**Kick-off: library guide robot with touchscreen**

We run self-service equipment for public libraries and build our own machines. Branches want a robot that meets visitors, searches the catalogue, handles loans and leads people to the shelf. Whoever follows it must also be able to read where they are going. It should look like a friendly figure with a face. We need 50 a year.

**Where it works**
- Indoors, on waxed floors and carpet, with ramps up to 5° and dips up to 8 mm.
- It must turn round in a 0.9 m aisle. Our vans take 500 mm width, 700 mm depth and 1.8 m height.
- At most 60 kg, so that two people can lift it.

**What it does**
- Runs 8 hours on one charge at a 90 W average.
- Leads at 0.8 m/s or more. From its full speed it stops within 0.6 m on a level waxed floor, and it must notice stairs in time.
- Stands on a 10° tilt in any direction.
- Visitor controls lie 380 to 1,220 mm above the floor. People who cannot see the screen must be able to use it.
- Drives itself onto our existing docks: two horizontal contacts, centred 72.5 and 122.5 mm above the floor, 28.8 V, 5 A.
- Carries the branch's cut-out sign, 300 by 120 mm, on top.

**What visitors do to it**
- Lean on whatever sticks out with 150 N, or pull it sideways with 100 N.
- Press the screen with 100 N.
- Kick it near the floor with 250 N, in the middle or at a corner.

Nothing may break.

**Service**
- Our technicians carry hand tools only. The battery must come out with the body in place.
- Staff must be able to wheel a stopped robot aside.

The workshop is a small robot and kiosk builder. Its edge tumbler takes pieces up to 300 mm long.

## Design

I start with the aisle, because it fixes the drive. To turn within 0.9 m, the robot has to spin about a point near its middle. Two driven wheels on one axle do that, if the axle lies near the centre.

**Three feet or six**

The simplest stand is two drive wheels at the rear and one castor in front. I try it with the wheels at y -190 and the castor at y 179. I expect the centre of mass about 400 mm up and 30 ahead of the middle. It then lies only 61 mm from the tipping line, which gives 9° against the 10° asked. The front edge would also swing on more than 500 mm, too much for the aisle.

So the drive wheels go to y -15, with a castor in each corner. The front castors touch the floor at y 167 when trailing, and atan(137/400) gives 19° forwards, or about 15° once the drive wheels' springs have lifted the rear. Sideways I get 17° or more, depending on how the castors stand. The console's lower corner swings on about 395 mm, a circle of 0.79 m.

With six contacts on a rigid base, a dip would lift a drive wheel clear. I could spring the castors instead, but then the scanner would tilt with every push. I leave the castors rigid and put each drive wheel on a swing arm, 105 mm from pivot to axle. The spring has 2 mm wire, a 32 mm mean diameter and 6.5 coils, so its rate is 0.77 N/mm. Shortened from 115 to 62 mm it gives 41 N. At 150 mm from the pivot that puts 40.8 × 150/105 = 58 N on the tyre, and about 33 N of wheel and arm weight makes 91 N. In an 8 mm dip 79 N remain. The arm travels 11 mm each way between rubber buffers.

**Push, hold and stop**

At 60 kg, a 5° ramp asks 51 N. With 12 N of drag and 18 N for acceleration I need 81 N, or 81 × 0.07/2 = 2.8 N m a wheel. A geared motor in line with the wheel has no room: from the tyre's inner face at x 143 to the battery's side at 75 there are 68 mm, and the arm needs some of that. An outer-rotor hub motor fits inside the 140 mm wheel and gives 4 N m rated, 10 peak. At 136 rpm it drives 1 m/s. The stator sits on a fixed axle, and the drum turns on two 6003 bearings. A 4 N m spring-applied brake sits inside each hub, and all leads leave through the axle's 10.5 mm bore.

Grip limits the stop. Braking takes load off the wheels in the ratio of pivot height to arm length, so I drop the pivot 18 mm below the axle, to 52 mm above the floor. That ratio is 52/105, against 70/105 with the pivot level with the axle. At a friction of 0.4 the tyres hold 0.4 × 182/(1 + 0.4 × 0.5) = 61 N. For 60 kg from 1 m/s, with 50 ms of delay, that is 0.54 m.

Two distance sensors in the nose look down at 17° and meet the floor about 0.63 m ahead of the front castors' swivels. That leaves only 90 mm, and at a friction of 0.33 nothing, so the motor driver caps the speed at 0.8 m/s: 0.8²/(2 × 61/60) + 0.04 = 0.35 m. Four more under the base watch for drops when it turns and docks.

**A slot through the robot**

The laser scanner should see legs and the lowest shelves all round. On the head it would see neither. I leave a 17 mm slot between base and body and let the scanner's head stand in it. The upper half then crosses the slot on four steel standoffs, 13 mm across flats. A 100 N pull at a hand, 655 mm above the deck, adds 65.5/0.184/2 = 178 N to each, which is 5 MPa in an M8 stud, little for steel. The front two blank about 8° of the scan each, the rear two under 3°.

Below the slot, a 4.76 mm steel chassis carries welded castor bridges, and turned pillars hold a 3 mm aluminium deck. Both plates are too long for the tumbler, so a router breaks their edges. The battery lies low between the wheels: 25.6 V × 30 Ah = 768 Wh. Less 15 Wh kept back for the brakes, that is 8.4 hours at 90 W. Above the slot, two 30 × 60 aluminium uprights with laser-cut side frames carry everything else.

**Two directions to read**

A visitor faces the robot to search and walks behind it to follow. One screen would mean a half turn at every start. I fit a 23.8 inch touchscreen in portrait on the front, leaning back 9°, and a 15.6 inch display on the back. A 10.4 inch display is the face. Under the touchscreen sit nineteen keys, eight of them with raised marks, an earphone socket, a volume knob, a call button, and the barcode and card readers. The lowest control is about 415 mm above the floor and the screen's top edge 1,074.

The low controls push the console forward, about 73 mm beyond the bumper. The bumper therefore guards feet only: it moves 8 mm, and two switches in series stop forward drive. Scanner, depth cameras and sonars must stop the robot before the console arrives. The sonars act only 0.15 m ahead of it, so the others have to slow the robot first, which is to be tested.

**Skins for fifty a year**

The body shells are about 0.9 m tall. An injection mould of that size makes no sense for 50 sets, so the large skins are thermoformed ABS, 3 mm thick, most with 2 or 3° of draft. I split the body front and rear, which leaves the console's seat whole. Arms, shoulder yoke and small blocks are printed in PA12, since they are hollow or full of bosses. Lenses are printed resin. Brackets are laser-cut aluminium, and swing arms and clevises are milled. The keymat is moulded silicone.

Each arm has two M5 screws at the shoulder and one through a tab at the hand, into the console's carrier. If that tab took the whole 150 N at 30 mm, its 24 × 6 section, less the hole, would see 150 × 30/565 = 8 MPa. A corner kick ends on the front castor bridge: 250/(16 × 4.76) = 3.3 MPa on the nylon stop.

**Wiring and getting back in**

Leads run in clips under the deck, rise through two grommets and pass into the head through a hollow post. The stop button opens the loop that feeds the drive relay and the brakes, so the motors lose their supply and the brakes close; its second contact disables the driver. A spring-return key frees the brakes for pushing, once the stop button is released and with the main switch on. With a flat battery, it would need the hand charger first. So the power board cuts off both converters and the drive relay when the battery's gauge falls to 2%, and keeps them off until it is charged. That leaves 768 × 0.02 = 15 Wh for the brakes, out of the 48 left after 8 hours: at 18 W for both, ten minutes of pushing take 3 Wh.

The base is built first: castors, wheels, deck, nose and side covers, then battery and rear panel. Upright frame, head, rear display, front shell with console and arms, and rear shell follow. Base covers are screwed from the sides, so they come off under a finished body. The battery slides out behind four panel screws and one clamp. With the rear shell off and its own bolts out, the front shell comes free once the stop plug and three leads are pulled.

**Check against the brief**

- Size: met, within 500 × 700 × 1,800 mm. 450 wide, about 623 deep from charging contacts to volume knob, 1,603 high with the 300 × 120 sign.
- Aisle: met, 0.79 m.
- Mass: met by estimate. I planned on 50 kg; the parts add up to about 54. To be weighed.
- Running time: 8.4 hours by calculation, from the full capacity of a new battery. That leaves 4% for ageing, so a larger pack, or an age at which it is replaced, has to be settled, and the time tested.
- Speed: met on the level, 0.8 m/s at the driver's cap; missed down a ramp, where it is held to 0.2 m/s until the tyres get more grip. Stop: 0.35 of the 0.6 m by calculation, to be tested on wax.
- Stairs: the look-ahead exceeds the stop by about 280 mm; to be tested.
- Dips: met for the drive wheels, 11 mm of travel for 8; how the 50 mm castors climb out of a sharp-edged one has to be worked out. Carpet: on a ramp the rated torque leaves 114 - 51 - 18 = 45 N for its drag, to be measured. Ramp: torque met, 2.8 of 4 N m; on wax the tyres' grip of about 91 N leaves little over the 81 N needed, to be tested. Running down a 5° ramp, gravity uses 51 of the 61 N of grip, so the navigator slows it to 0.2 m/s ahead of each ramp on its map, as slowing down on the slope itself would take (0.8² - 0.2²)/(2 × 10/60) = 1.8 m. The stop is then 0.2²/(2 × 10/60) + 0.01 = 0.13 m at a friction of 0.4. At 0.33 hardly any grip is left over, so the drive wheels need stiffer springs or softer tyres, and then a test on wax.
- 10° tilt: met by estimate for tipping, about 15° at worst. On wax it would slide, as 60 kg pull with 102 N against 61 N of grip; whether it must also stay put is a question for the buyer.
- Control heights: met, 415 to 1,074 mm within 380 to 1,220. Use without sight: keys and earphone socket are there, but spoken menus must be written and tried. Whether followers can read the rear display on the move is to be tested.
- Dock: contact heights met, 72.5 and 122.5 mm; driving onto it is to be tested. So is a full charge, as 28.8 V gives each of eight cells 3.6 V, less a diode's drop.
- Visitor loads: the hand tab under a lean and the bumper's corner stop hold by the sums above, 8 and 3.3 MPa against about 45 for printed PA12. The sideways pull is missed, as it tips the robot before 100 N. Its strength under that pull, any load on the sign, a lean on the console's edge, the kick in the middle, the front shell's top edge under a long lean and the screen press are to be tested.
- Battery and hand tools: met, hexagon keys undo the rear panel and the clamp. Wheeling aside: met by calculation, as the cut-off leaves 15/18 × 60 = 50 minutes of pushing; the gauge's error is to be tested. With that reserve used up missed: it then depends on the hand charger, to be tested, so the brakes must get a release by hand or a small battery of their own.
- Fifty a year: no large injection mould is needed; print time and cost per robot have to be worked out.

The weak spot is a narrow, tall figure on a small footprint. With the castors blocked, a forward push of about 45 N at the head tips it. With the wheels blocked, a sideways pull at a hand starts to tip it at about 80 to 95 N, short of the 100 N asked. A 100 N press on the screen is at the edge of lifting the front castors, and on wax the tyres slide at about 91 N although the brakes would hold 114. A wider base would help, but the vans' 500 mm leave it less than 40 mm a side. It must use that, reach forward under the console and take low ballast up to 60 kg. What is then still missing for 100 N at hand and head has to be worked out, and must come from feet that swing out when it stands, at some cost in aisle room, and that staff can fold in by hand to wheel it aside.

The model that follows still lacks the steadier stand, the better grip and the brakes' second way of opening. I wouldn't release it for building until these are in.

design.py (build123d, millimetres) builds the pieces and their assembly, and ends with product, the parts list, where each made piece names the folder of its shop programs. Its other words: bodies: what moves as one, the first standing still; joins: how the copies of a body hold; joints: a tree, each at 0 in the pose drawn; flexible: thin and springy; stops: copies that meet at the end of a range; followers: pushed along until they touch; rolls: how it runs on the floor; springs: their two ends; cables: drawn only; order: each copy with the way it comes from, and how far; show: about six seconds of the product at work; along: threaded on before the wire is fixed; yearly: how many are made in a year; spec: the ratings, loads, sizes and flows of such a product; drives: what moves each axis. Part 1 of 6:

FILE: design.py
"""Library guide robot: a touchscreen kiosk on a differential-drive base. Its back faces -y and it drives towards +y."""

import math
from collections import namedtuple
from functools import cache

from build123d import *


# Stock
STEEL, STEEL_BEND = 4.76, 5  # steel plate and its inside bend radius
SHEET, SHEET_BEND = 2.28, 2.5  # aluminium brackets
PANEL, PANEL_BEND = 3.04, 4  # aluminium deck, crossbars and battery clamps
PLATE = 4.76  # aluminium foot and top plate
WALL = 3  # thermoformed covers
BOND = 0.1  # glue line
LENS_BED = 1  # adhesive under the head's lenses; it takes up the formed wall's spread, so that they are bonded flush in the forming tool
SEAM_GAP = 0.3  # between two covers
PITCH = {2: 0.4, 3: 0.5, 4: 0.7, 5: 0.8, 6: 1, 8: 1.25}  # ISO coarse threads
CLEAR = {3: 3.4, 4: 4.5, 5: 5.5, 6: 6.6, 8: 9}
CAP_HEAD = {3: (5.5, 3, 2.5), 4: (7, 4, 3), 5: (8.5, 5, 4), 6: (10, 6, 5), 8: (13, 8, 6)}  # ISO 4762: across, high, key
BUTTON_HEAD = {3: (5.7, 1.65, 2), 4: (7.6, 2.2, 2.5), 5: (9.5, 2.75, 3), 6: (10.5, 3.3, 4), 8: (14, 4.4, 5)}  # ISO 7380
PAN_HEAD = {2.2: (4.2, 1.8), 2.9: (5.5, 2.4), 3.5: (6.6, 2.9)}  # tapping screws
SUNK_HEAD, SUNK = 2.24, 0.15  # ISO 10642: head over thread, and how far it lies under the face
CLINCH = {3: (4.2, 6.3, 1.5), 4: (5.4, 7.9, 2), 5: (6.4, 8.7, 2)}  # self-clinching nuts: shank, body, high
STANDOFF_D, STANDOFF_L, STUD_L = 4.2, 10, 12  # self-clinching M3 standoff and M4 stud
LOCK_NUT = {4: (7, 3.2, 5), 6: (10, 5.2, 7)}  # ISO 10511: flats, height of the hexagon, height
WASHER, LARGE_WASHER = {4: (4.3, 9, 0.8), 5: (5.3, 10, 1)}, (5.3, 15, 1)  # ISO 7089 and ISO 7093: bore, outside, thick
LEAD_IN = 0.5
EDGE_BREAK = 0.5  # on turned edges that a hand meets
BOARD = 1.6
GLASS = 2

# Base covers
BASE_X, BASE_Y, BASE_CORNER = 212.5, 250, 100  # half width, half length
BASE_LOW, BASE_TOP = 25, 199
ROLL, ROLL_IN = 18, 3.5  # the covers' edges roll in on this radius, by this much
COVER_DRAFT = 3
COVER_SPLIT = 130  # y where the side covers meet the front cover
FRONT_LOW = 101.5  # the nose slides off over the bumper
WINDOW_X, WINDOW_LOW, WINDOW_CORNER = 148, 110, 35  # black sensor window
CORNER_LIGHT_X, CORNER_LIGHT_LOW = (157, 200), 178
DEPTH_EYE, DEPTH_SLANT, DEPTH_FACE = (66, 146), 38, 240  # depth cameras: x and z, slant, y of their fronts
DEPTH_SIZE, DEPTH_EARS = (72, 24, 22), 88
SENSOR_RECESSES, RECESS_FLOOR = [(-121, 176, 24), (0, 160, 46), (121, 176, 24)], 240  # x, z and width; y of their floors
SONAR_AT, SONAR_D = [(-127, 246, 144), (0, RECESS_FLOOR, SENSOR_RECESSES[1][1]), (127, 246, 144)], 16  # the outer two lie flush
CLIFF_AT, CLIFF_DIP, CLIFF_SPLAY, CLIFF_D, CLIFF_LONG = (SENSOR_RECESSES[2][0], 237, 178), 17, 9, 8, 20  # from the upper recesses the cliff sensors look ahead and outside the wheels
NOSE_SOCKET, NOSE_SOCKET_AT, NOSE_PEG, NOSE_PEG_DOWN = (20, 24, 25), (52, 229), 8, 18
BUMPER_TOP, BUMPER_PROUD, BUMPER_AHEAD, BUMPER_TRAVEL = 100, 9.5, 6, 8
BUMPER_END = COVER_SPLIT + BUMPER_TRAVEL + 2.5  # clear of the side covers when a knock on one corner cocks it
REAR_X = 110  # half width of the rear panel
REAR_SCREWS = [(-86, 188), (86, 188), (-101, 38), (101, 38)]
SCREW_RECESS = (12.7, 0.8)  # round the two lower screws
RATING_PLATE, RATING_Z, RATING_MARGIN = (68, 40, 0.61), 159, 1.5  # the margin of its recess
CONTACT_Z = (72.5, 122.5)
CONTACT_SIZE, CONTACT_CROWN, CONTACT_SCREWS = (86, 15, 12), 200, 30
INSULATOR_SIZE, INSULATOR_FLOOR, INSULATOR_SCREWS, INSULATOR_SPIGOT, INSULATOR_REACH = (96, 20), 6, 72, 10, 4
CONTACT_SPACER = (4.3, 6)  # bore and outside
COVER_BLOCK, COVER_BLOCK_Y, NOSE_BLOCK_Y, COVER_SCREW_X = (21, 28, 19), (112, -100), 145, 196
FLANK_SCREW_UP = 13  # from a block's seat to the screw that holds the cover from outside
PEG, PEG_HOLE, PEG_OFF = (4.7, 2.2), 5, 9  # printed pegs: diameter and height, their hole, and how far they stand from the screw
BLOCK_X = BASE_X - WALL - BOND
MAIN_SWITCH_AT, INLET_AT = (-105, 145), (-105, 108)  # y and z on the left cover

# Chassis
CHASSIS_X, CHASSIS_CORNER, CHASSIS_LOW = 203, 95, 26
CHASSIS_TOP = CHASSIS_LOW + STEEL
CHASSIS_BACK = BASE_Y - SHEET  # the rear panel lies on the flanges of chassis and deck
CHASSIS_Y = CHASSIS_BACK - STEEL - STEEL_BEND
WHEEL_NOTCH = (132, 68)
PANEL_TAB, PANEL_TAB_HIGH = 84, 26  # the rear panel's tabs begin at this x; the battery passes between them
CASTOR_AT, CASTOR_ROOM = {1: (158, 179), -1: (135, -192)}, 92  # the front and the rear pair stand as far into the corners as the covers allow; each sweeps 85
CASTOR_OPEN = {1: 35, -1: -42}  # bearings on which the corners are cut open
BRIDGE_X, BRIDGE_Y, BRIDGE_WIDE, BRIDGE_CORNER = 82, 172, 66, 11
JIG_HOLES, JIG_PIN = 50, 6  # two pins set each bridge on the chassis for welding
BRIDGE_TOP = CHASSIS_TOP + STEEL
DECK_LOW, DECK_FRONT, DECK_CORNER = 196, 239, 105
DECK_TOP = DECK_LOW + PANEL
PILLAR_AT, PILLAR_D, PILLAR_TAP = (92, 119), 19.05, 20
RISER = 25  # standoffs across the scanner's slot
GROMMET_AT, GROMMET_HOLE, GROMMET_BORE = (30, -152), 20, 15
DROP_AT = [(192, -127), (87, -226)]  # outside the wheels and behind the rear castors, for turning and docking
BATTERY, BATTERY_Y, BATTERY_LEAD, BATTERY_DATA = (150, 220, 128), -68.5, (-8, -140), (12, -140)
BATTERY_PLAY, BATTERY_LINER = 2, (120, 16, 3)  # on each side and at each end, taken up by foam
RAIL, RAIL_ENDS = (25.4, 4.76), (-132, 71)  # the angles that the battery slides on
RAIL_SCREW_X, RAIL_SCREWS = 67, (60, -60)
CLAMP_WIDE, CLAMP_FOOT, CLAMP_LIP, CLAMP_SCREW_Y, CLAMP_GAP = 148, 24.5, 29.5, 17.5, 4
CLAMP_HIGH = BATTERY[2] + CLAMP_GAP + PANEL
CLAMP_MIDDLE = 65  # height of the board or the driver on a clamp
BATTERY_PAD = (120, 16, 6)  # squeezed to CLAMP_GAP
EAR_THICK, UNIT_EARS = 3, 96  # mounting ears of bought units
CONVERTER_Y, NAVIGATOR_Y = 106, 164
DRIVER, DRIVER_SCREWS = (120, 76, 31), (130, 40)
DRIVER_PLUGS, MOTOR_PLUGS = {"limit": 44, "supply": 22, "stop": 0, "brake": -22, "link": -44}, {"phases": -15, "encoder": 15}
POWER_BOARD, POWER_SCREWS = (120, 90), (110, 80)
POWER_PLUGS = {"battery": (8, -36), "driver": (8, 30), "contacts": (28, -36), "socket": (48, -24), "main switch": (-48, -18), "stop": (-31, -36), "5 V": (-14, -36), "12 V": (-48, 14),
               "right brake": (-42, 38), "left brake": (-32, 38), "brake output": (-22, 38), "status": (42, -36)}
NAVIGATOR_PLUGS = {"supply": (-30, -14), "scanner": (-10, -14), "computer": (10, -14), "driver": (30, -14), "left camera": (-30, 14), "battery": (-10, 14), "sensors": (10, 14), "right camera": (30, 14)}
SENSOR_BOARD, SENSOR_BOARD_SCREWS = (88, 64), (78, 54)
SENSOR_PLUGS = {"left cliff": (-26, -26), "left sonar": (-13, -26), "middle sonar": (0, -26), "right sonar": (13, -26), "right cliff": (26, -26), "left bumper": (-37, -12), "right bumper": (37, -12),
                "left flank": (-37, 12), "right flank": (37, 12), "left rear": (-27, 26), "right rear": (27, 26), "limit": (-15, 26), "status": (-3, 26), "link": (12, 26)}
DECK_CLIP_X, DECK_CLIP_Y, UPRIGHT_CLIP_Z = (GROMMET_AT[0], -GROMMET_AT[0], 0), -30, 410  # cable clips
SCANNER_Y, SCANNER_BODY, SCANNER_HEAD, SCANNER_SCREWS = 172, (77, 77, 19), (70, 20), 58
SCANNER_DROP, SCANNER_HANGERS = 20, (100, 50)
GUIDE_X, GUIDE_Z, GUIDE_BACK, GUIDE_THICK, GUIDE_TOP = 70, 60, 207, 18, 73  # bumper guide
GUIDE_WIDE, GUIDE_ARCH, GUIDE_FOOT, GUIDE_SCREW_Y = 82, 58, (237, 44), (218, 230.5)
WELD_RELIEF = 5  # the guide's feet are chamfered clear of the front bridge's weld
GUIDE_HOLE, GUIDE_FLARE = 6.5, 8  # the holes widen forward, so that a knock on one corner cocks the bumper and doesn't jam it
BAR_WIDE, BAR_LOW, BAR_RIB, BAR_STOP = 100, 46, 12, (20, 7)
BAR_SKIN, BAR_SKIN_Z, BAR_WEB_Z, BAR_CORNER_STOP = 4, (38, 84), (52, 62), (16, 78)  # round the corners: a lining, a web behind it, and the width and top of a stop
SWITCH_X, SWITCH_Y, SWITCH_HELD = 62, 217, 8.5  # at rest the bumper holds each lever in by this angle; a knock lets it go
HOOK_X, HOOK_WIDE, HOOK_TIP, HOOK_THICK = 42, 7, 58, 5
BUMPER_SPRING = (9.5, 0.7, 36, 7)  # outside, wire, free length, coils
STANDOFFS = {"Riser": (8, 13, RISER, 14, 16), "Scanner hanger": (4, 7, SCANNER_DROP, 6, 8), "Display standoff": (4, 7, 40, 6, 8), "Rim standoff": (3, 5.5, 60, 6, 9)}  # thread, flats, length, stud, tapped

# Drive wheels and suspension
WHEEL_D, WHEEL_WIDE, TRACK, AXLE_Y = 140, 44, 330, -15
DRUM_D, DRUM_LIP, DRUM_WEB, DRUM_BOSS = 120, 124, 4, 44
MAGNET_OD, MAGNET_ID, STATOR_D, STACK = 104, 94, 93, 28
BEARING_ID, BEARING_OD, BEARING_WIDE, BEARING_PART, BEARING_LAND = 17, 35, 10, 23, 31  # 6003-2RS C3
BEARING_SEAT, BEARING_JOURNAL = BEARING_OD - 0.015, BEARING_ID - 0.01  # N7 and g6: the outer rings turn and are tight, the inner ones stand and slide
BEARING_OUT, BEARING_IN = 29, -22  # the bearings' inner faces, from the tyre's middle
HUB_SCREW_R, HUB_SCREWS = 56, 6
AXLE_END, AXLE_COLLAR, AXLE_SEAT, AXLE_BORE, AXLE_FLAT, AXLE_FLAT_END = -62, 22, 20, 10.5, 7, -38
AXLE_TAP = (6, 10)  # takes the 17 mm guide rod on which the drum's magnets are led over the stator
STATOR_HUB, STATOR_HUB_D, STATOR_WEB, STATOR_BORE, WINDING = (-5, 11), 32, 6, 66, (68, 90, 4)  # the end turns: inside, outside, high
LEAD_AT = -23  # where the slanted holes for the leads meet the axis
LEAD_SPOT, LEAD_SPOT_AT = 1, 11  # their spot faces: so much wider than the hole, and so far along it from the axis
WHEEL_LEADS = {"phases": (5.5, 7.5, 0, (2.3, -0.5)), "encoder": (4, 5.5, 180, (-2.9, -1)), "brake": (3, 4.5, 90, (-0.7, 3.5))}  # cable, its hole, the hole's bearing, its place in the bore
LEAD_SLEEVES, LEAD_SLEEVE = {"Phase sleeve": "phases", "Encoder sleeve": "encoder", "Brake sleeve": "brake"}, (0.3, 7.5, 16.5)  # they line the holes: wall, and their ends from the axis
BRAKE_D, BRAKE_LONG, BRAKE_SCREW_R, BRAKE_DISC, BRAKE_FLANGE, BRAKE_FLANGE_R = 64, 23, 26, (55, 3), (64, 4), 27  # the disc and its flange: diameter and thickness
BRAKE_LOW = STATOR_HUB[0] + STATOR_WEB
KEYWAY, STATOR_PLAY, END_PLAY = 3.5, 0.02, 0.2
ARM_X, ARM_THICK, ARM_LONG, ARM_BOSS, ARM_SWING = 116, 22, 105, 12, 6.1
PIVOT_Y = AXLE_Y + ARM_LONG
PIVOT_DROP, ARM_NECK = 18, 30  # the pivot lies below the axle, so that driving and braking change the wheel's load less; the slope of the arm's neck
SPRING_ARM, SPRING_OD, SPRING_WIRE, SPRING_FITTED, SPRING_FREE, SPRING_COILS = 150, 34, 2, 62, 115, 6.5  # 91 N on each drive wheel: two thirds of the weight stay on the castors
SEAT_D, SEAT_FLANGE, SEAT_SPIGOT, SEAT_TALL, POST_SPIGOT = SPRING_OD, 4, 29, 12, 23  # the seat swings forward as the arm rises; the coils are wide enough to pass the bump buffer
BUFFER_D, BUFFER_HIGH, BUFFER_STUD, BUFFER_TAP = 15, 15, 10, 13
ARM_PAD, ARM_HEEL, ARM_UNDER, ARM_TAIL = 20, -8.1, -6.7, 32
SPRING_LOW = WHEEL_D / 2 + ARM_PAD + SEAT_FLANGE
SPRING_POST = DECK_LOW - SPRING_LOW - SPRING_FITTED
ARM_WINDOWS = [(-73, 6.5, 15), (-53, 6.5, 15), (-30, -0.5, 15)]
CAP_SIZE, CAP_SCREWS = (50, 22, 9.53), 30
PIN_D, PIN_PLAY, PIN_HEAD = 10, 0.04, 15
CLIP_D, CLIP_GROOVE = 8, 1.3  # DIN 6799 8
CLEVIS, CLEVIS_GAP, CLEVIS_FLOOR, CLEVIS_SCREWS, DOWEL = (48, 32, 34), 24.2, 4, (36, 22), (5, 12)

# Upright frame
SEAM = 25  # y of the body's side seams, of the uprights and of the head's centre
FOOT_LOW = DECK_TOP + RISER
FOOT_TOP = FOOT_LOW + PLATE
FOOT_SIZE, FAN_Y = (216, 270), -75
PROFILE, PROFILE_SLOT, PROFILE_LIP, PROFILE_DEEP, PROFILE_CORE = 30, 6.2, 3, 9.3, 6.8  # 30 x 60 section, slot 6
UPRIGHT_X, UPRIGHT_TOP = 40, 1085
FRAME_X = UPRIGHT_X + PROFILE / 2
FRAME_BOLT_X, FRAME_FLANGE, FRAME_FOOT, FRAME_TOP = 72, 28, 53, 1045
FRAME_BOLT_Z = (270, 520, 780, 1020)
CROSSBAR_Z, CROSSBAR_HIGH = (300, 640, 905), 36
SEAM_BLOCK, SEAM_SCREW_Y, SEAM_BLOCK_SCREWS = (24, 60, 28), 15, (-14, 14)
COMPUTER, COMPUTER_AT, COMPUTER_SCREWS = (115, 130, 52), (138, 585), (75, 142)
LINE_OUT = (30, 14)  # the sound socket in the computer's top, from its middle: forward and outward
LIGHT_BOARD, LIGHT_BOARD_AT, LIGHT_BOARD_SCREWS = (80, 60), (135, 620), (70, 50)
LIGHT_PLUGS = {"right ear": (-22, -23), "left ear": (-11, -23), "bar": (0, -23), "link": (17, -23), "right corner": (-22, 23), "left corner": (-11, 23), "right glow": (0, 23), "left glow": (11, 23), "supply": (22, 23)}
CONVERTER_AT, CONVERTER, NAVIGATOR = (135, 530), (80, 50, 28), (84, 54, 50)
STOP_PLUG, STOP_PLUG_AT = (14, 36, 12), (70, 630)  # on the left side frame
SPEAKER_BOX, SPEAKER_X, SPEAKER_Z, SPEAKER_SCREWS = (70, 60, 60), 190, 365, (140, 170)
POST, POST_WALL, POST_TOP, POST_SCREWS, POST_SCREW_Z, POST_SLOT = 38.1, 4.76, 1415, 16, (1150, 1190, 1400), 11
POST_CAP, POST_CAP_BORE = (3, 8), 22  # flange and spigot

# Body. Rows: height, half width, y of the back, y of the front, fullness of the rear and of the front half (2 is an ellipse)
BODY_ROWS = [
    (200, 207, -241, 241, 4.4, 4.4), (235, 221, -255, 255, 4.4, 4.4), (270, 225, -258, 264, 4.4, 4.4), (320, 223, -255, 278, 4.4, 4.3),
    (420, 212, -241, 298, 4.1, 3.9), (520, 200, -224, 292, 3.7, 3.5), (620, 188, -207, 277, 3.3, 3.3), (720, 176, -190, 261, 3.1, 3.2),
    (870, 156, -160, 237, 2.9, 3.2), (960, 144, -138, 223, 2.8, 3.3), (1020, 134, -120, 212, 2.6, 3.3), (1085, 121, -100, 193, 2.3, 3.1),
    (1145, 111, -86, 172, 2.05, 2.9)]
HEM, SHOULDER, NECK, SHELL_GAP = 216, 1100, 1129, 0.4
BODY_DRAFT = 2
SCOOP_Z, SCOOP_R = (410, 865), 2600  # the oval dish in each flank
SMILE_Z, SMILE_R, SMILE_ANGLE, SMILE_WIDE = 350, 80, 50, 7  # the speaker's curved slot
GLOW_Z, GLOW_Y, GLOW_HIGH = 250, 150, 12  # the light low on each flank
GLOW_LAP, GLOW_FLANGE = 14, 4  # each lens is bonded all round its slot and ties the hem to the shell above
GLOW_BACK, GLOW_RAIL, GLOW_POST, GLOW_SCREW_Z, GLOW_LEAD = 196, (254, 14, 4), 12, (290, 308), 100  # the strip's carrier
GLOW_STRIP, CORNER_LAMP, CORNER_LAMP_AT = (250, 10, 1), (10, 24, 3), (160, 203, 48)  # the lamp's x, y and bearing
STRIP_LED, STRIP_LEDS = (5, 1.5), 15
YOKE_ROWS = [(1100, 163, 3.0), (1106, 156, 2.9), (1111, 134, 2.7), (1115, 106, 2.5), (1121, 90, 2.4), (1140, 84, 2.3)]  # height, depth, fullness
STOP_AT, RELEASE_AT = (100, 700), (100, 770)  # y and z of the stop button and of the brakes' key switch on the left flank
BEZEL, BEZEL_CORNER, BEZEL_LEAN, BEZEL_AT, BEZEL_DRAFT, BEZEL_EDGE, BEZEL_BLEND = (258, 385), 18, 11, (-204, 827), 1.3, 5, 3
REAR_VIEW, REAR_VIEW_UP = (194, 345), 1.5  # 15.6 inch
REAR_DISPLAY, REAR_HUMP, REAR_VESA, REAR_BOLT_UP = (214, 364, 14), (110, 130, 12), 75, 80
FOAM, GASKET = 3, 2  # the displays' gaskets, free and squeezed
LANE_DEEP, SOUND_DEEP = 36.8, 41  # where cables run behind the touchscreen, and the sound lead under them

# Arms. Rows along the right arm, from shoulder to hand: x, y, z of the middle, half thickness, half width
ARM_ROWS = [(135, -6, 1088, 3, 4), (139, -2, 1082, 14, 17), (144, 8, 1066, 22, 31), (152, 26, 1040, 25, 40), (166, 58, 994, 25, 44), (184, 100, 934, 25, 46),
            (197, 140, 882, 25, 47), (200, 182, 854, 25, 48), (195, 226, 854, 25, 44), (187, 262, 864, 26, 41), (185, 284, 869, 21, 32), (184, 296, 871, 12, 17), (184, 300, 872, 3, 4)]
ARM_WALL, ARM_GAP, ARM_SEAT, ARM_SCREWS = 2.5, 1, 0.12, [(46, 1022), (68, 985)]
HAND_SCREW, HAND_TAB = (165, 47), (34, 24, 6)  # a tab of each hand is screwed to the console's back

# Console, from the middle of its screen: across, up along its face, and out of it
CONSOLE_AT, CONSOLE_LEAN = (272, 813.5), 9
CONSOLE_WIDE, CONSOLE_UP, CONSOLE_CORNER, CONSOLE_DRAFT = 374, (-434, 316), 30, 3
FASCIA_DEEP, CONSOLE_DEEP, CONSOLE_EDGE = 14, 50, 7
SEAT_DEEP = CONSOLE_DEEP + BOND  # the flat of the front shell that the console is screwed to
FRONT_VIEW, FRONT_LIP = (297, 527), 2  # 23.8 inch; the radius of the window's edge
FRONT_DISPLAY, FRONT_HUMP, FRONT_VESA = (320, 550, 24), (124, 200), 100
CONSOLE_BOLT_UP, CONSOLE_LEADS, CONSOLE_LEADS_UP = (180, -330), (70, 60), -165
CHIN_POST = (0, -288)
POST_D, POCKET = 12, 0.8  # posts, bosses and the keypad frame's pegs are bonded into pockets in the fascia's back
KEYPAD_PEGS, KEYPAD_PEG = 133, 6
USB_HUB, USB_HUB_UP = (92, 30, 16), -240
USB_PLUGS = {"computer": (-5, 1), "touch": (15, 1), "camera": (35, 1), "keypad": (35, -1), "barcode": (-15, -1), "tag": (-35, -1)}  # across, and upper or lower edge
CONSOLE_POSTS = [CHIN_POST, *((side * x, up) for x, up in ((100, 294), (171, 120), (171, -70), (171, -250), (168, -405)) for side in (1, -1))]
CAMERA_UP, CAMERA_WINDOW, CAMERA_LENSES, CAMERA_SCREWS = 294, (114, 24), 21, 132
CAMERA_LAMPS, CAMERA_LAMP, LAMP_PITCH = 50, 3.5, 5  # three lamps beside each lens
KEY, KEY_PITCH, NUMBERS_AT, ARROWS_AT, WIDE_KEY, WIDE_KEY_AT = 14, 17.5, (49.5, -338), (114, -328), 22, (12.5, -364)
KEYPAD_AT, KEYPAD_BOARD, KEYPAD_SCREWS, KEYPAD_DEEP = (84, -335), (142, 84), (132, 74), 9
KEYMAT, KEY_RIDGE = (124, 78, 1.5), (7, 1, 0.6)  # ridges for the finger: across, wide, high
KEYPAD_STRIP, CONTROL_STRIP, STRIP_X, STRIP_UP = (98, 13, 0.5), (134, 13, 0.5), 81, (-284, -417)  # the plates over the keys and under the controls
KEYPAD_PLUGS = {"link": (30, 35), "earphone": (-2, -36), "volume": (14, -36), "call": (45, 35), "sound": (-22, -18)}
JACK_AT, VOLUME_AT, CALL_AT = (33, -391), (80, -391), (129, -391)
READER_AT, READER_WINDOW, READER_SCREWS, BOSS_HIGH = (-62, -353), (50, 39), 72, 12
CARD_PAD, CARD_PAD_AT, TAG_READER, TAG_READER_AT = (122, 92, 1), (-75, -355), (40, 60, 5), (-127, -345)

# Head, from its centre
HEAD_Z, HEAD_R, HEAD_OPEN = 1293, 197, -180
FACE_R, FACE_OPEN, FACE_BEVEL, FACE_CREST, FACE_SCREW_R = 155, 136, 30, 6, 146
FACE_STANDOFF, FACE_DISPLAY_STANDOFF = STANDOFFS["Rim standoff"][2], STANDOFFS["Display standoff"][2]
HEAD_PLATE_Y, HEAD_PLATE_R, LUG_R = POST / 2, 180, 166
FACE_SEAT = HEAD_PLATE_Y + SHEET + FACE_STANDOFF + WALL
MAGNET_D, WINDOW_MAGNET, RIM_MAGNET = 10, 1, 2
FACE_DISPLAY, FACE_VESA = (236, 178, 19), 75  # 10.4 inch
BAND, BAND_LOBE, BAND_BLEND, LINE_D = 54, 95, 24, 1.587  # the line round the back and the ears
EAR_Y, EAR_R, EAR_DISC_R, EAR_DIMPLE = -40, 78, 52, (30, 2)  # the dimple: radius of its ball, depth
EAR_TILT = math.degrees(math.asin(-EAR_Y / math.sqrt(HEAD_R ** 2 - EAR_R ** 2)))
EAR_BOARD, EAR_BOARD_OUT, EAR_POST_R, EAR_PLUG = (138, 56), 170, 38, (-42, 0)
LIGHT_BAR, LIGHT_BAR_BACK, BAR_STRIP_ANGLE = (276, 16), 186, 43
BAR_FLOOR = 178  # radius of the channel that carries the light bar's strip
SIGN_Y, SIGN_THICK, SIGN_FOOT_ANGLE = -50, 3, 9.5
SIGN_PEG_LEAN = 18
SIGN_OUTLINE = [
    (-140, 194), (-117, 194), (-115, 203), (-84, 204), (-82, 191), (-69, 191), (-66, 203), (-57, 203), (-55, 195), (-44, 195), (-41, 204), (-29, 205), (-28, 222), (-32, 231),
    (-25, 235), (-15, 222), (-15, 194), (14, 194), (17, 215), (27, 219), (28, 202), (42, 199), (54, 214), (69, 203), (74, 192), (88, 190), (100, 200), (100, 219), (109, 223),
    (106, 202), (148, 201), (148, 218), (138, 222), (138, 235), (146, 241), (146, 272), (129, 278), (123, 273), (119, 308), (85, 310), (42, 307), (42, 297), (14, 296), (3, 300),
    (-8, 295), (-24, 295), (-60, 294), (-70, 297), (-80, 293), (-107, 294), (-111, 286), (-126, 286), (-131, 271), (-144, 269), (-151, 261), (-145, 250)]

# Twin-wheel swivel castor, as sold
CASTOR_D = 50  # wheel diameter
CASTOR_W = 17  # tread width of each wheel
CASTOR_APART = 28  # between the middles of the two wheels
CASTOR_H = 70  # total height, floor to plate top
CASTOR_PL = 60  # plate length
CASTOR_PW = 60  # plate width
CASTOR_PT = 2  # plate thickness
CASTOR_HX = 48  # bolt holes apart, along the plate's length
CASTOR_HY = 48  # bolt holes apart, along its width
CASTOR_HOLE = 6.2  # bolt hole
CASTOR_OFF = 12  # axle behind the swivel axis
CASTOR_WEB = 9  # thickness of the web between the wheels
CASTOR_AXLE = 8  # axle
CASTOR_PIN = 8  # king pin
CASTOR_T = 2  # thickness of the fork's crown
CASTOR_RACE = 40  # diameter of the swivel bearing
CASTOR_RH = 8  # height of the swivel bearing

# Flanged bush, as sold
BUSH_BORE = 10  # shaft diameter
BUSH_OD = 12  # housing bore
BUSH_L = 10  # length in all, flange included
BUSH_FLANGE = 18  # flange diameter
BUSH_T = 1  # flange thickness
BUSH_CH = 0.8  # length of the lead-in outside

# Parallel key, as sold
KEY_B = 6  # width
KEY_H = 6  # height
KEY_L = 14  # length over the round ends
KEY_CHAMFER = 0.3  # chamfer of the long edges

# Microswitch, as sold
MICRO_HX = -8.6  # lever's hinge along x
MICRO_HY = 7.6  # lever's hinge above the mounting holes
MICRO_REACH = 16  # lever's length from its hinge
MICRO_LIFT = 12.5  # lever's slope at rest
MICRO_WIDE = 3.6  # lever width
MICRO_L = 19.8  # case length
MICRO_H = 10.2  # case height
MICRO_T = 6.4  # case thickness
MICRO_BELOW = 2.9  # mounting holes above the case's foot
MICRO_PITCH = 9.5  # between the mounting holes
MICRO_HOLE = 2.35  # mounting hole
MICRO_PX = -2.5  # plunger from the middle, along x
MICRO_PD = 2  # plunger diameter
MICRO_TX = [-8, 0.8, 8]  # terminals along x
MICRO_TERM_W = 3.2  # terminal width
MICRO_TERM_L = 6.4  # terminal length
MICRO_TERM_T = 0.5  # terminal thickness
MICRO_EYE = 1.6  # hole in the terminal, 0 for none

# Shoulder screw, as sold
GUIDE_D = 6  # shoulder diameter, h8
GUIDE_L = 40  # shoulder length, +0.25 / 0
GUIDE_M = 5  # thread, major diameter
GUIDE_PITCH = 0.8  # thread pitch
GUIDE_B = 9.5  # thread length below the shoulder, neck included
GUIDE_NECK = 3.86  # neck diameter between thread and shoulder
GUIDE_NECKW = 2.4  # neck length, without thread
GUIDE_RELIEF = 2  # grinding relief under the head, where the shoulder doesn't guide
GUIDE_HEAD = 10  # head diameter
GUIDE_K = 4.5  # head height
GUIDE_HEX = 3  # hexagon socket, across flats
GUIDE_SOCKET = 2.4  # socket depth

# Slot nut, as sold
SLOTNUT_THREAD = 5  # thread diameter
SLOTNUT_L = 17  # length along the groove
SLOTNUT_W = 10.6  # width under the lips
SLOTNUT_B = 5  # thickness under the lips
SLOTNUT_EDGE = 3.2  # height of the upright sides, above the bevels
SLOTNUT_NECK = 5.9  # width of the rib that stands in the opening
SLOTNUT_RIB = 0.9  # height of that rib
SLOTNUT_END = 6  # from the thread's axis to the near end
SLOTNUT_BALL = 3  # diameter of the sprung ball
SLOTNUT_OUT = 1.2  # the ball stands out, pressed in by the groove's floor

# Loudspeaker, as sold
SPEAKER_W = 52  # frame's width, both ways
SPEAKER_DEEP = 32  # depth behind the flange
SPEAKER_CUT = 48  # cut-out
SPEAKER_PITCH = 42  # between the screw holes, both ways
SPEAKER_HOLE = 3.4  # screw hole
SPEAKER_TRAY = 18  # basket depth
SPEAKER_MAG = 40  # magnet diameter
SPEAKER_MAG_T = 8  # magnet thickness
SPEAKER_MAG_ID = 20  # magnet's hole
SPEAKER_PLATE = 3  # thickness of each steel plate at the magnet

# Fan, as sold
FAN_S = 80  # side of the square frame
FAN_T = 25  # depth of the frame
FAN_P = 71.5  # pitch of the four screw holes
FAN_HOLE = 4.3  # screw hole
FAN_FL = 4  # thickness of each of the two flanges
FAN_BORE = 76.4  # air duct's inner diameter
FAN_HUB = 35  # rotor hub's diameter
FAN_BLADES = 7  # blades
FAN_ARMS = 4  # struts that hold the motor
FAN_ARM = 3  # depth of the struts
FAN_WIRE = 1.4  # lead's outer diameter

# Stop button, as sold
STOP_D = 16  # threaded body in the hole
STOP_COLLAR = 20  # collar diameter
STOP_COLLAR_H = 5  # collar height
STOP_HEAD = 30  # mushroom head diameter
STOP_HEAD_H = 14  # head height
STOP_RISE = 27  # head's top above the panel, without a key
STOP_TRAVEL = 4  # travel to the latch
STOP_PANEL = WALL + 0.2  # panel thickness that it is drawn for
STOP_MAX_PANEL = 3.5  # thickest panel
STOP_NUT = 20  # fixing ring diameter
STOP_NUT_H = 4  # fixing ring height
STOP_DEEP = 28  # depth behind the panel's front, without solder tabs
STOP_BLOCK_W = 8.8  # width of one contact block
STOP_BLOCK_L = 17.8  # length of the contact blocks
STOP_BLOCKS = 2  # contact blocks side by side
STOP_TERM_W = 2.8  # solder tab's width (0: screw terminals)
STOP_TERM_T = 0.5  # solder tab's thickness
STOP_TERM_L = 6  # solder tab's length

# Key switch, as sold
LOCK_BARREL = 22  # barrel thread, major diameter
LOCK_BARREL_L = 16  # barrel length behind the panel's front
LOCK_LUG = 11.3  # from the axis to the middle of the lug that keeps it from turning
LOCK_BEZEL = 30  # bezel diameter
LOCK_RIM = 9  # bezel height above the panel
LOCK_FACE = 19  # diameter of the turning part in the bezel
LOCK_THROW = 45  # how far the key turns against its spring
LOCK_PANEL = WALL + 0.4  # panel thickness that the nut is drawn for
LOCK_NUT_H = 5  # fixing ring height
LOCK_TERMINALS = (20, 30)  # between the two contact blocks, and between the screws of one
LOCK_DEPTH = 45  # depth behind the panel's front, without wires

# Push button, as sold
CALL_BARREL = 19  # barrel thread, major diameter
CALL_HEAD = 22  # head diameter
CALL_HEAD_H = 2  # head height
CALL_BUTTON = 14.5  # button diameter
CALL_RAISE = 0.3  # how far the button stands above the head
CALL_TRAVEL = 2.5  # button travel
CALL_THREAD_L = 16  # threaded length behind the panel's front
CALL_DEPTH = 30  # depth behind the panel's front, without the tabs
CALL_TABS = [[-4.75, 0], [0, 0], [4.75, 0]]  # tabs' places, x and y
CALL_TAB_L = 7  # tab length
CALL_NUT = 22  # nut across flats
CALL_PANEL = WALL + BOND  # panel thickness for which the nut is drawn

# Potentiometer, as sold
POT_D = 16.5  # body diameter
POT_DEPTH = 8.5  # body depth behind the panel
POT_BUSH = 7  # bush thread, major diameter
POT_BUSH_L = 7  # bush length from the panel's back
POT_SHAFT = 6  # shaft diameter
POT_LEN = 20  # shaft's end from the panel's back
POT_FLATS = [[4.5, 10]]  # flat on a D shaft: thickness left, length
POT_NUT = 10  # nut across flats
POT_PANEL = WALL + BOND  # panel thickness for which the nut is drawn
POT_TAB_Y = 7.8  # locating tab, from the shaft's axis along x
POT_LUG = 5  # lug spacing
POT_REACH = 17.5  # lug ends from the shaft's axis

# Knob, as sold
KNOB_D = 20  # grip diameter
KNOB_H = 16  # height
KNOB_SHAFT = 6  # bore
KNOB_FLAT = 4.5  # from the flat to the far side of the bore; over SHAFT where there is no flat
KNOB_DEPTH = 13  # how far the shaft enters, from the underside
KNOB_NUT = 16  # diameter of the hollow that covers the shaft's nut
KNOB_NUT_H = 2.5  # depth of that hollow
KNOB_FLUTES = 20  # flutes round the grip

# Earphone socket, as sold
JACK_WIDE = 9  # body width along x
JACK_HIGH = 10.5  # body height along y
JACK_DEEP = 10  # body depth behind the panel, without terminals
JACK_OFF = -0.75  # the body's middle from the plug's axis, along y
JACK_NECK = 6  # major diameter of the neck's thread
JACK_LEN = 5.5  # neck length
JACK_BORE = 3.6  # bore for the plug
JACK_REACH = 14  # depth that the plug enters, from the neck's end
JACK_PANEL = WALL + BOND  # panel thickness as drawn
JACK_NUT = 8  # nut, across flats
JACK_NUT_T = 1.8  # nut thickness
JACK_TAGS = [[-2.8, 3.6], [2.8, 3.6], [0, -5.4]]  # terminals, as [x, y] from the plug's axis
JACK_TAG = [1.2, 0.3, 3.5]  # terminal: width, thickness, length

# Charge socket, as sold
INLET_PC = 7.6  # pitch circle of the three pins
INLET_PIN = 2  # pin diameter
INLET_THREAD = 16  # thread, pitch 1 mm
INLET_FRONT = 11.5  # from the panel's back to the front end
INLET_FLANGE = 19  # flange diameter
INLET_FT = 2.5  # flange thickness
INLET_BACK = 7.5  # from the panel's back to the insert's end
INLET_CUP = 4.5  # length of the solder cups
INLET_L = 23.5  # length overall
INLET_INSIDE = 13.2  # bore for the plug
INLET_NUT = 18  # nut across flats
INLET_NUT_H = 2  # nut thickness

# Cable clip, as sold
PCLIP_D = 13  # diameter of the bundle that it holds
PCLIP_W = 12  # width of the band
PCLIP_T = 1.4  # thickness of the band
PCLIP_BEND = 1  # inner radius of the upper leg's bend
PCLIP_HOLE = 5.3  # screw hole
PCLIP_HX = 14.5  # from the bundle's axis to the screw
PCLIP_END = 20.5  # from the bundle's axis to the legs' end
PCLIP_LEGS = 2 * PCLIP_T + 0.2  # over both legs
PCLIP_HIGH = PCLIP_D / 2 + PCLIP_T  # the bundle's axis above the face

# Ring terminal, as sold
RING_HOLE = 4.3  # hole in the ring
RING_B = 8.5  # ring's outer diameter
RING_T = 0.8  # ring thickness
RING_F = 7.8  # from the stud's axis to the sleeve
RING_H = 10.5  # sleeve length
RING_BARREL = 4  # barrel's outer diameter
RING_BARREL_L = 4.8  # barrel length
RING_SLEEVE = 4.9  # sleeve diameter before crimping

# Shaft circlip, as sold
CIRCLIP_T = 1.2  # ring thickness
CIRCLIP_LUG = 4  # height of the lugs, across the ring
CIRCLIP_B = 2.6  # ring's width opposite the gap
CIRCLIP_HOLE = 2  # plier holes
CIRCLIP_WIDE = 4  # width of a lug, along the ring
CIRCLIP_GROOVE = 19  # groove diameter
CIRCLIP_GAP = 3.6  # gap between the lugs, fitted
CIRCLIP_SLOT = 1.3  # groove width


# Directions, planes and features that the pieces share

X, Y, Z = Vector(1, 0, 0), Vector(0, 1, 0), Vector(0, 0, 1)
LOW = (Align.CENTER, Align.CENTER, Align.MIN)
HIGH = (Align.CENTER, Align.CENTER, Align.MAX)
SIDES = (1, -1)


def sin(angle):
    return math.sin(math.radians(angle))


def cos(angle):
    return math.cos(math.radians(angle))


def tan(angle):
    return math.tan(math.radians(angle))


CONSOLE = Plane((0, *CONSOLE_AT), -X, (0, cos(CONSOLE_LEAN), sin(CONSOLE_LEAN)))
REAR = Plane((0, *BEZEL_AT), X, (0, -cos(BEZEL_LEAN), sin(BEZEL_LEAN)))
EAR = Plane((0, 0, 0), Z, (cos(EAR_TILT), -sin(EAR_TILT), 0))
Bore = namedtuple("Bore", "at along d depth kind", defaults=["plain"])  # kind: plain, reamed, sunk, spot (flat-bottomed), tapped or fine (through), blind (tapped) or dowel (blind, reamed)


def grid(across, along, x=0, y=0):
    return [(x + i * across / 2, y + j * along / 2) for j in SIDES for i in SIDES]


def ring(radius, count, start=0):
    return [(radius * cos(start + k * 360 / count), radius * sin(start + k * 360 / count)) for k in range(count)]


def facing(at, way):
    """A place whose z axis points that way."""
    return Location(Plane(at, z_dir=way))


def span(x0, x1, y0, y1, z0, z1, mode=Mode.ADD):
    """A box between these faces, in the part that is being built."""
    with Locations(((x0 + x1) / 2, (y0 + y1) / 2, (z0 + z1) / 2)):
        Box(abs(x1 - x0), abs(y1 - y0), abs(z1 - z0), mode=mode)


def rod(at, way, d, length, mode=Mode.ADD):
    """A cylinder from a point, in the part that is being built."""
    with Locations(facing(at, way)):
        Cylinder(d / 2, length, align=LOW, mode=mode)


def peg(at, way, d=PEG[0], length=PEG[1], lead_in=LEAD_IN):
    """A locating peg with its lead-in, in the part that is being built."""
    with Locations(facing(at, way)):
        add(turned([(0, 0), (d, 0), (d, length - lead_in), (d - 2 * lead_in, length), (0, length)]))


def pilot(thread):
    return round(thread - PITCH[thread] + 0.01, 1)


def sunk_head(d):
    """The head of the countersunk screw that a clearance hole takes."""
    return math.floor(d) * SUNK_HEAD


def drill(bores):
    """Drilled holes, in the part that is being built. Threads stand at their major diameter."""
    for at, way, d, depth, kind in bores:
        at, way = Vector(at), Vector(way)
        rod(at - way * 0.5, way, d, depth + 0.5, Mode.SUBTRACT)
        if kind == "blind":
            rod(at, way, pilot(d), depth + 3 * PITCH[d], Mode.SUBTRACT)
        if kind == "reamed":
            with Locations(facing(at, way), facing(at + way * (depth - 1), -way)):
                Cone(d / 2 + LEAD_IN, d / 2, LEAD_IN, align=LOW, mode=Mode.SUBTRACT)
        if kind == "dowel":
            with Locations(facing(at, way)):
                add(turned([(0, 0), (d + 2 * LEAD_IN, 0), (d, LEAD_IN), (d, depth), (0, depth + 0.3 * d)]), mode=Mode.SUBTRACT)
        if kind == "sunk":
            head = sunk_head(d)
            with Locations(facing(at, way)):
                add(turned([(0, -1), (head, -1), (head, SUNK), (0, SUNK + head / 2)]), mode=Mode.SUBTRACT)


def outline(points, radius=0, plane=Plane.XY):
    """A polygon with rounded corners."""
    with BuildSketch(plane) as sketch:
        area = sum(a[0] * b[1] - a[1] * b[0] for a, b in zip(points, [*points[1:], points[0]]))
        Polygon(*(points if area > 0 else points[::-1]), align=None)
        if radius:
            fillet(sketch.vertices(), radius)
    return sketch.sketch


def rounded(wide, high, radius, at=(0, 0), plane=Plane.XY):
    with BuildSketch(plane) as sketch:
        with Locations(at):
            RectangleRounded(wide, high, radius)
    return sketch.sketch


def discs(points, d, plane=Plane.XY):
    with BuildSketch(plane) as sketch:
        with Locations(*points):
            Circle(d / 2)
    return sketch.sketch


def pierce(sketch):
    """Cuts that sketch right through the part that is being built."""
    extrude(sketch, 400, both=True, mode=Mode.SUBTRACT)


def turned(profile):
    """A solid of revolution about z, from corners (diameter, z)."""
    with BuildPart() as part:
        revolve(outline([(d / 2, z) for d, z in profile], plane=Plane.XZ), Axis.Z)
    return part.part


def flange(start, end, thick, radius, high, way=1):
    """A square bend from the edge start-end of a sheet that lies to its left on z = 0: high over the outside, up or down."""
    start, end = Vector(*start), Vector(*end)
    edge = (end - start).normalized()
    centre = thick + radius if way > 0 else -radius
    with BuildPart() as part:
        with BuildSketch(Plane(start + Z * centre, edge.cross(Z), -edge)):
            Circle(radius + thick)
            Circle(radius, mode=Mode.SUBTRACT)
            Rectangle(high, high, align=(Align.MIN, Align.MAX if way > 0 else Align.MIN), mode=Mode.INTERSECT)
            with Locations((radius, 0)):
                Rectangle(thick, high - radius - thick, align=(Align.MIN, Align.MIN if way > 0 else Align.MAX))
        extrude(amount=-(end - start).length)
    return part.part


def hat(half, tip, rise, thick, radius, plane):
    """Section of a strip whose middle lies on the plane's x axis and whose two wings are set off by rise; half is the middle of a web."""
    way = math.copysign(thick / 2, rise)
    under = [(half + way, 0), (half + way, rise), (tip, rise)]
    over = [(tip, rise + thick), (half - way, rise + thick), (half - way, thick)]
    inside, outside = [over[2], under[1]], [under[0], over[1]]
    with BuildSketch(plane) as section:
        Polygon(*under, *over, *((-x, y) for x, y in (under + over)[::-1]), align=None)
        for corners, r in zip((inside, outside) if rise > 0 else (outside, inside), (radius, radius + thick)):
            fillet([section.vertices().sort_by_distance((side * x, y, 0))[0] for x, y in corners for side in SIDES], r)
    return section.sketch


def smooth(rows, at):
    """The row at that station, on curves that pass through the given rows and never overshoot them."""
    rates = [[(v - u) / (b[0] - a[0]) for u, v in zip(a, b)] for a, b in zip(rows, rows[1:])]
    slopes = [rates[0], *([2 * p * q / (p + q) if p * q > 0 else 0 for p, q in zip(a, b)] for a, b in zip(rates, rates[1:])), rates[-1]]
    k = max([0, *(i for i in range(len(rows) - 1) if rows[i][0] <= at)])
    step = rows[k + 1][0] - rows[k][0]
    t = (at - rows[k][0]) / step
    return [(1 + 2 * t) * (1 - t) ** 2 * a + t * (1 - t) ** 2 * step * p + t * t * (3 - 2 * t) * b + t * t * (t - 1) * step * q for a, b, p, q in zip(rows[k], rows[k + 1], slopes[k], slopes[k + 1])][1:]


def steps(low, high, count):
    return [low + (high - low) * k / count for k in range(count + 1)]


def mirrored(part, plane=Plane.YZ):
    with BuildPart() as other:
        mirror(part, plane)
    return other.part


# The body's surface. half: 1 for the front, -1 for the rear


def oval_point(wide, deep, power, angle, half, z):
    """A point of a drafted half superellipse, by its angle from the seam."""
    reach = (abs(cos(angle)) ** power + abs(sin(angle)) ** power) ** (-1 / power)
    y = deep * reach * sin(angle)
    return Vector((wide - tan(BODY_DRAFT) * y) * reach * cos(angle), SEAM + half * y, z)


def body_row(z, half):
    wide, back, front, full_back, full_front = smooth(BODY_ROWS, z)
    return (wide, front - SEAM, full_front) if half > 0 else (wide, SEAM - back, full_back)


def body_point(z, angle, half, wall):
    """A point of the body at that height, wall inside its outer face."""
    on = lambda z, angle: oval_point(*body_row(z, half), angle, half, z)
    normal = (on(z, angle + 0.1) - on(z, angle - 0.1)).cross(on(z + 1, angle) - on(z - 1, angle)).normalized() * half
    level = Vector(normal.X, normal.Y)
    return on(z, angle) - level * (wall / level.length ** 2)


def half_section(points):
    """A section through these points, closed by a straight line."""
    curve = Edge.make_spline(points, parameters=list(range(len(points))))
    return Face(Wire([curve, Edge.make_line(points[-1], points[0])]))


@cache
def body_half(half, wall):
    """One half of the body, wall inside its outer face; it runs on past seam, hem and neck."""
    with BuildPart() as body:
        loft([half_section([body_point(z, angle, half, wall) for angle in steps(-9, 189, 26)]) for z in steps(BODY_ROWS[0][0], BODY_ROWS[-1][0], 34)])
    return body.part


def flank_x(y, z):
    wide, deep, power = body_row(z, 1 if y > SEAM else -1)
    off = abs(y - SEAM)
    return (wide - tan(BODY_DRAFT) * off) * (1 - (off / deep) ** power) ** (1 / power)


@cache
def scoop_axis():
    """x and z of the axis about which the dish in the right flank is curved."""
    low, high = (Vector(flank_x(SEAM, z), 0, z) for z in SCOOP_Z)
    centre = (low + high) / 2 + Y.cross(high - low).normalized() * math.sqrt(SCOOP_R ** 2 - (high - low).length ** 2 / 4)
    return centre.X, centre.Z


def skin_x(y, z):
    x, height = scoop_axis()
    return min(flank_x(y, z), x - math.sqrt((SCOOP_R + tan(BODY_DRAFT) * abs(y - SEAM)) ** 2 - (z - height) ** 2))


def on_flank(y, z, side=1):
    """The point of a flank at y and z, and the way out of it."""
    normal = Vector(side, skin_x(y - 0.5, z) - skin_x(y + 0.5, z), skin_x(y, z - 0.5) - skin_x(y, z + 0.5)).normalized()
    return Vector(side * skin_x(y, z), y, z), normal


def flank(y0, y1, z0, z1, wall, back, straight=-BASE_Y):
    """The right flank's solid between these bounds: from x = back out to wall inside its outer face. Behind y = straight it no longer curves in."""
    sections = []
    for z in steps(z0, z1, 6):
        point = lambda y: Vector(skin_x(max(y, straight), z) - wall / on_flank(max(y, straight), z)[1].X, y, z)
        curves = [Edge.make_spline([point(y) for y in steps(a, b, 6)], parameters=list(range(7))) for a, b in ((y0, SEAM), (SEAM, y1))]
        corners = [point(y1), Vector(back, y1, z), Vector(back, y0, z), point(y0)]
        sections.append(Face(Wire([*curves, *(Edge.make_line(a, b) for a, b in zip(corners, corners[1:]))])))
    with BuildPart() as part:
        loft(sections)
    return part.part


def scoop(half, wall, side):
    x, z = scoop_axis()
    with BuildPart() as cutter:
        radius = SCOOP_R + wall
        with Locations(Plane((side * x, SEAM - half * 60, z), X * side, Y * half)):
            Cone(radius - 60 * tan(BODY_DRAFT), radius + 240 * tan(BODY_DRAFT), 300, align=LOW)
    return cutter.part

def bezel_boss(wall):
    """The raised housing of the rear display."""
    reach = SEAM + 10 - BEZEL_AT[0]
    grow = reach * tan(BEZEL_DRAFT) - wall
    with BuildPart() as boss:
        extrude(rounded(BEZEL[0] + 2 * grow, BEZEL[1] + 2 * grow, BEZEL_CORNER + grow, (0, BEZEL_AT[1]), Plane.XZ.offset(-SEAM - 10)), reach + 60, taper=BEZEL_DRAFT)
        split(bisect_by=REAR.offset(-wall), keep=Keep.BOTTOM)
        fillet(boss.faces().sort_by(Axis.Y)[0].edges(), BEZEL_EDGE + 1 - wall)
    return boss.part


@cache
def shell_form(half, wall):
    """What a body shell encloses, wall inside its outer face: at WALL it is the forming tool."""
    with BuildPart() as form:
        add(body_half(half, wall))
        for side in SIDES:
            add(scoop(half, wall, side), mode=Mode.SUBTRACT)
        if half > 0:
            split(bisect_by=CONSOLE.offset(-SEAT_DEEP - wall), keep=Keep.BOTTOM)
        else:
            add(bezel_boss(wall))
            fillet(form.faces().filter_by(GeomType.BSPLINE).sort_by(SortBy.AREA)[-1].inner_wires().edges(), BEZEL_BLEND + wall)
    return form.part


@cache
def shell_blank(half):
    with BuildPart() as blank:
        add(shell_form(half, 0))
        span(-300, 300, SEAM + half * SHELL_GAP / 2, half * 400, HEM, SHOULDER - BOND if half > 0 else NECK, Mode.INTERSECT)
        add(shell_form(half, WALL), mode=Mode.SUBTRACT)
    return blank.part


def flank_openings():
    """The light's slot and the speaker's slot, seen from the side."""
    with BuildSketch(Plane.YZ) as openings:
        with Locations((0, GLOW_Z)):
            SlotOverall(2 * GLOW_Y, GLOW_HIGH)
        with BuildLine(mode=Mode.PRIVATE) as smile:
            CenterArc((SEAM, SMILE_Z + SMILE_R), SMILE_R, -90 - SMILE_ANGLE, 2 * SMILE_ANGLE)
        SlotArc(smile.edge(), SMILE_WIDE)
    return openings.sketch


def rear_window():
    return rounded(REAR_VIEW[0], REAR_VIEW[1] * cos(BEZEL_LEAN), 4, (0, BEZEL_AT[1] + REAR_VIEW_UP), Plane.XZ.offset(-BEZEL_AT[0]))


def console_leads_window():
    at = CONSOLE.from_local_coords((0, CONSOLE_LEADS_UP, -CONSOLE_DEEP))
    return rounded(*CONSOLE_LEADS, 10, (0, at.Z), Plane.XZ.offset(-at.Y))


def console_bolts():
    return [(x, up) for up in CONSOLE_BOLT_UP for x in (FRAME_BOLT_X, -FRAME_BOLT_X)]


def console_screws():
    return [(0, up) for up in CONSOLE_BOLT_UP]


def hand_screws():
    return [(-side * HAND_SCREW[0], HAND_SCREW[1]) for side in SIDES]


def seam_block_plane(z, side):
    """A seam block's place: x out of the flank, y along the robot."""
    at, normal = on_flank(SEAM, z, side)
    return Plane(at - normal * WALL, normal, normal.cross(Y))


def seam_screw(half):
    """In a seam block: where a shell's screw enters it, and the way out."""
    return Vector(-SEAM_SCREW_Y * tan(BODY_DRAFT) - BOND, half * SEAM_SCREW_Y, 0), Vector(cos(BODY_DRAFT), half * sin(BODY_DRAFT), 0)


def seam_screws(half, out):
    at, way = seam_screw(half)
    return [Location(seam_block_plane(z, side)) * facing(at + way * out, way) for z in CROSSBAR_Z for side in SIDES]


def release_plane():
    at, normal = on_flank(*RELEASE_AT, -1)
    return Plane(at, Z.cross(normal), normal)


def shell_bores(half):
    bores = [Bore(at.position, -at.z_axis.direction, CLEAR[3], WALL + 1, "sunk") for at in seam_screws(half, WALL + BOND)]
    if half > 0:
        bores += [Bore(at, -normal, CLEAR[5], WALL + 1) for side in SIDES for y, z in ARM_SCREWS for at, normal in [on_flank(y, z, side)]]
        bores += [Bore(CONSOLE.from_local_coords((*at, -SEAT_DEEP)), -CONSOLE.z_dir, CLEAR[5], WALL + 1) for at in console_bolts() + console_screws()]
        bores.append(Bore(CONSOLE.from_local_coords((*CHIN_POST, -SEAT_DEEP)), -CONSOLE.z_dir, 8, WALL + 1))  # for the key
        at, normal = on_flank(*STOP_AT, -1)
        bores.append(Bore(at, -normal, STOP_D + 0.5, WALL + 1))
        bores += [Bore(release_plane().from_local_coords((0, y)), -release_plane().z_dir, d, WALL + 1) for y, d in ((LOCK_LUG, 3.3), (0, LOCK_BARREL + 0.5))]  # the key switch's notch and hole
    return bores


def make_rear_shell():
    with BuildPart() as shell:
        add(shell_blank(-1))
        extrude(rear_window(), 50, both=True, mode=Mode.SUBTRACT)
        pierce(flank_openings())
        drill(shell_bores(-1))
    return shell.part


def make_front_shell():
    with BuildPart() as shell:
        add(shell_blank(1))
        extrude(console_leads_window(), 30, both=True, mode=Mode.SUBTRACT)
        pierce(flank_openings())
        drill(shell_bores(1))
    return shell.part


def yoke_form(inset):
    """The shoulders and the front of the neck, inset inside their outer face."""
    rows = [(k, *row) for k, row in enumerate(YOKE_ROWS)]
    sections = []
    for station in steps(0, len(rows) - 1, 2 * len(rows) - 2):
        z, deep, power = smooth(rows, station)
        sections.append(half_section([oval_point(body_row(z, 1)[0] - inset, deep - inset, power, angle, 1, z - inset / 2) for angle in steps(-9 - inset, 189 + inset, 18)]))
    with BuildPart() as form:
        loft(sections)
        split(bisect_by=CONSOLE.offset(-CONSOLE_DEEP - SEAM_GAP - inset), keep=Keep.BOTTOM)
    return form.part


def make_yoke():
    with BuildPart() as yoke:
        add(yoke_form(0))
        span(-200, 200, SEAM + SEAM_GAP / 2, 250, SHOULDER - 10, NECK + 6, Mode.INTERSECT)
        add(yoke_form(2 * WALL), mode=Mode.SUBTRACT)
        with Locations(Location((0, SEAM, HEAD_Z), (0, 0, -90))):
            Sphere(HEAD_R + 0.5, mode=Mode.SUBTRACT)
    return yoke.part


@cache
def glow_lens(half):
    """The right flank's lens in the front (1) or the rear (-1) shell."""
    long, high, back = GLOW_Y + GLOW_LAP, GLOW_HIGH / 2 + GLOW_LAP, GLOW_BACK - 20
    with BuildPart() as lens:
        add(flank(-GLOW_Y - 5, GLOW_Y + 5, GLOW_Z - 15, GLOW_Z + 15, 0, back))
        with BuildSketch(Plane.YZ):
            with Locations((0, GLOW_Z)):
                SlotOverall(2 * GLOW_Y - 2 * SEAM_GAP, GLOW_HIGH - 2 * SEAM_GAP)
        extrude(amount=300, mode=Mode.INTERSECT)
        add(flank(-long, long, GLOW_Z - high, GLOW_Z + high, WALL + 2 * BOND, back))  # bonding flange
        add(flank(-long - 3, long + 3, GLOW_Z - high - 2, GLOW_Z + high + 2, WALL + GLOW_FLANGE, back - 5), mode=Mode.SUBTRACT)
        span(0, 300, SEAM + half * SHELL_GAP / 2, half * 300, 0, 400, Mode.INTERSECT)
    return lens.part


def make_right_glow_lens():
    return glow_lens(1)


def make_right_rear_glow_lens():
    return glow_lens(-1)


def make_left_glow_lens():
    return mirrored(glow_lens(1))


def make_left_rear_glow_lens():
    return mirrored(glow_lens(-1))


@cache
def make_glow_carrier():
    """Hangs on the lower crossbar and turns a strip's LEDs to the lenses; x = 0 is the strip's seat."""
    long, high, thick = GLOW_RAIL
    with BuildPart() as carrier:
        span(-thick, 0, -long / 2, long / 2, -high / 2, high / 2)
        extrude(outline([(-thick, -long / 2), (-thick, long / 2), (-thick - GLOW_POST, GLOW_POST / 2), (-thick - GLOW_POST, -GLOW_POST / 2)], plane=Plane.XY.offset(high / 2)), -3)  # rib
        span(-thick - GLOW_POST, -thick, -GLOW_POST / 2, GLOW_POST / 2, -high / 2, GLOW_SCREW_Z[1] - GLOW_Z + GLOW_POST / 2)
        pierce(discs([(-thick - GLOW_POST / 2, z - GLOW_Z) for z in GLOW_SCREW_Z], 2.3, Plane.XZ))
        pierce(discs([(end * GLOW_LEAD, 0) for end in SIDES], 5, Plane.YZ))  # for the lead
    return carrier.part


def make_right_speaker_grille():
    reach = SMILE_R * sin(SMILE_ANGLE) + 10
    with BuildPart() as grille:
        add(flank(SEAM - reach, SEAM + reach, SMILE_Z - 10, SMILE_Z + 40, WALL + 2 * BOND, 150))
        add(flank(SEAM - reach - 5, SEAM + reach + 5, SMILE_Z - 15, SMILE_Z + 45, WALL + 3.2, 140), mode=Mode.SUBTRACT)
        pierce(discs([(SEAM + SMILE_R * sin(a), SMILE_Z + SMILE_R * (1 - cos(a))) for a in steps(-SMILE_ANGLE, SMILE_ANGLE, 21)], 3.5, Plane.YZ))
    return grille.part


def make_left_speaker_grille():
    return mirrored(make_right_speaker_grille())


# Arms. Each is built in its own frame, whose y axis runs from shoulder to hand

ARM_FRAME = Plane(ARM_ROWS[0][:3], X, X.cross(Vector(ARM_ROWS[-1][:3]) - Vector(ARM_ROWS[0][:3])))


def arm_form(rows, wall):
    stations = [0]
    for a, b in zip(rows, rows[1:]):
        stations.append(stations[-1] + math.dist(a[1:], b[1:]))
    table = [(s, *row) for s, row in zip(stations, rows)]
    sections = []
    for s in steps(0, stations[-1], 30):
        x, y, z, thick, wide = smooth(table, s)
        before, after = (smooth(table, min(max(s + way, 0), stations[-1])) for way in (-25, 25))
        with BuildSketch(Plane((x, y, z), X, (0, after[1] - before[1], after[2] - before[2]))) as section:
            Ellipse(thick - wall, wide - wall)
        sections.append(section.sketch)
    with BuildPart() as form:
        loft(sections)
    return form.part


def console_room(gap):
    with BuildPart() as room:
        extrude(rounded(CONSOLE_WIDE + 2 * gap, 400, 10, plane=CONSOLE.offset(gap)), -CONSOLE_DEEP - 2 * gap)
    return room.part
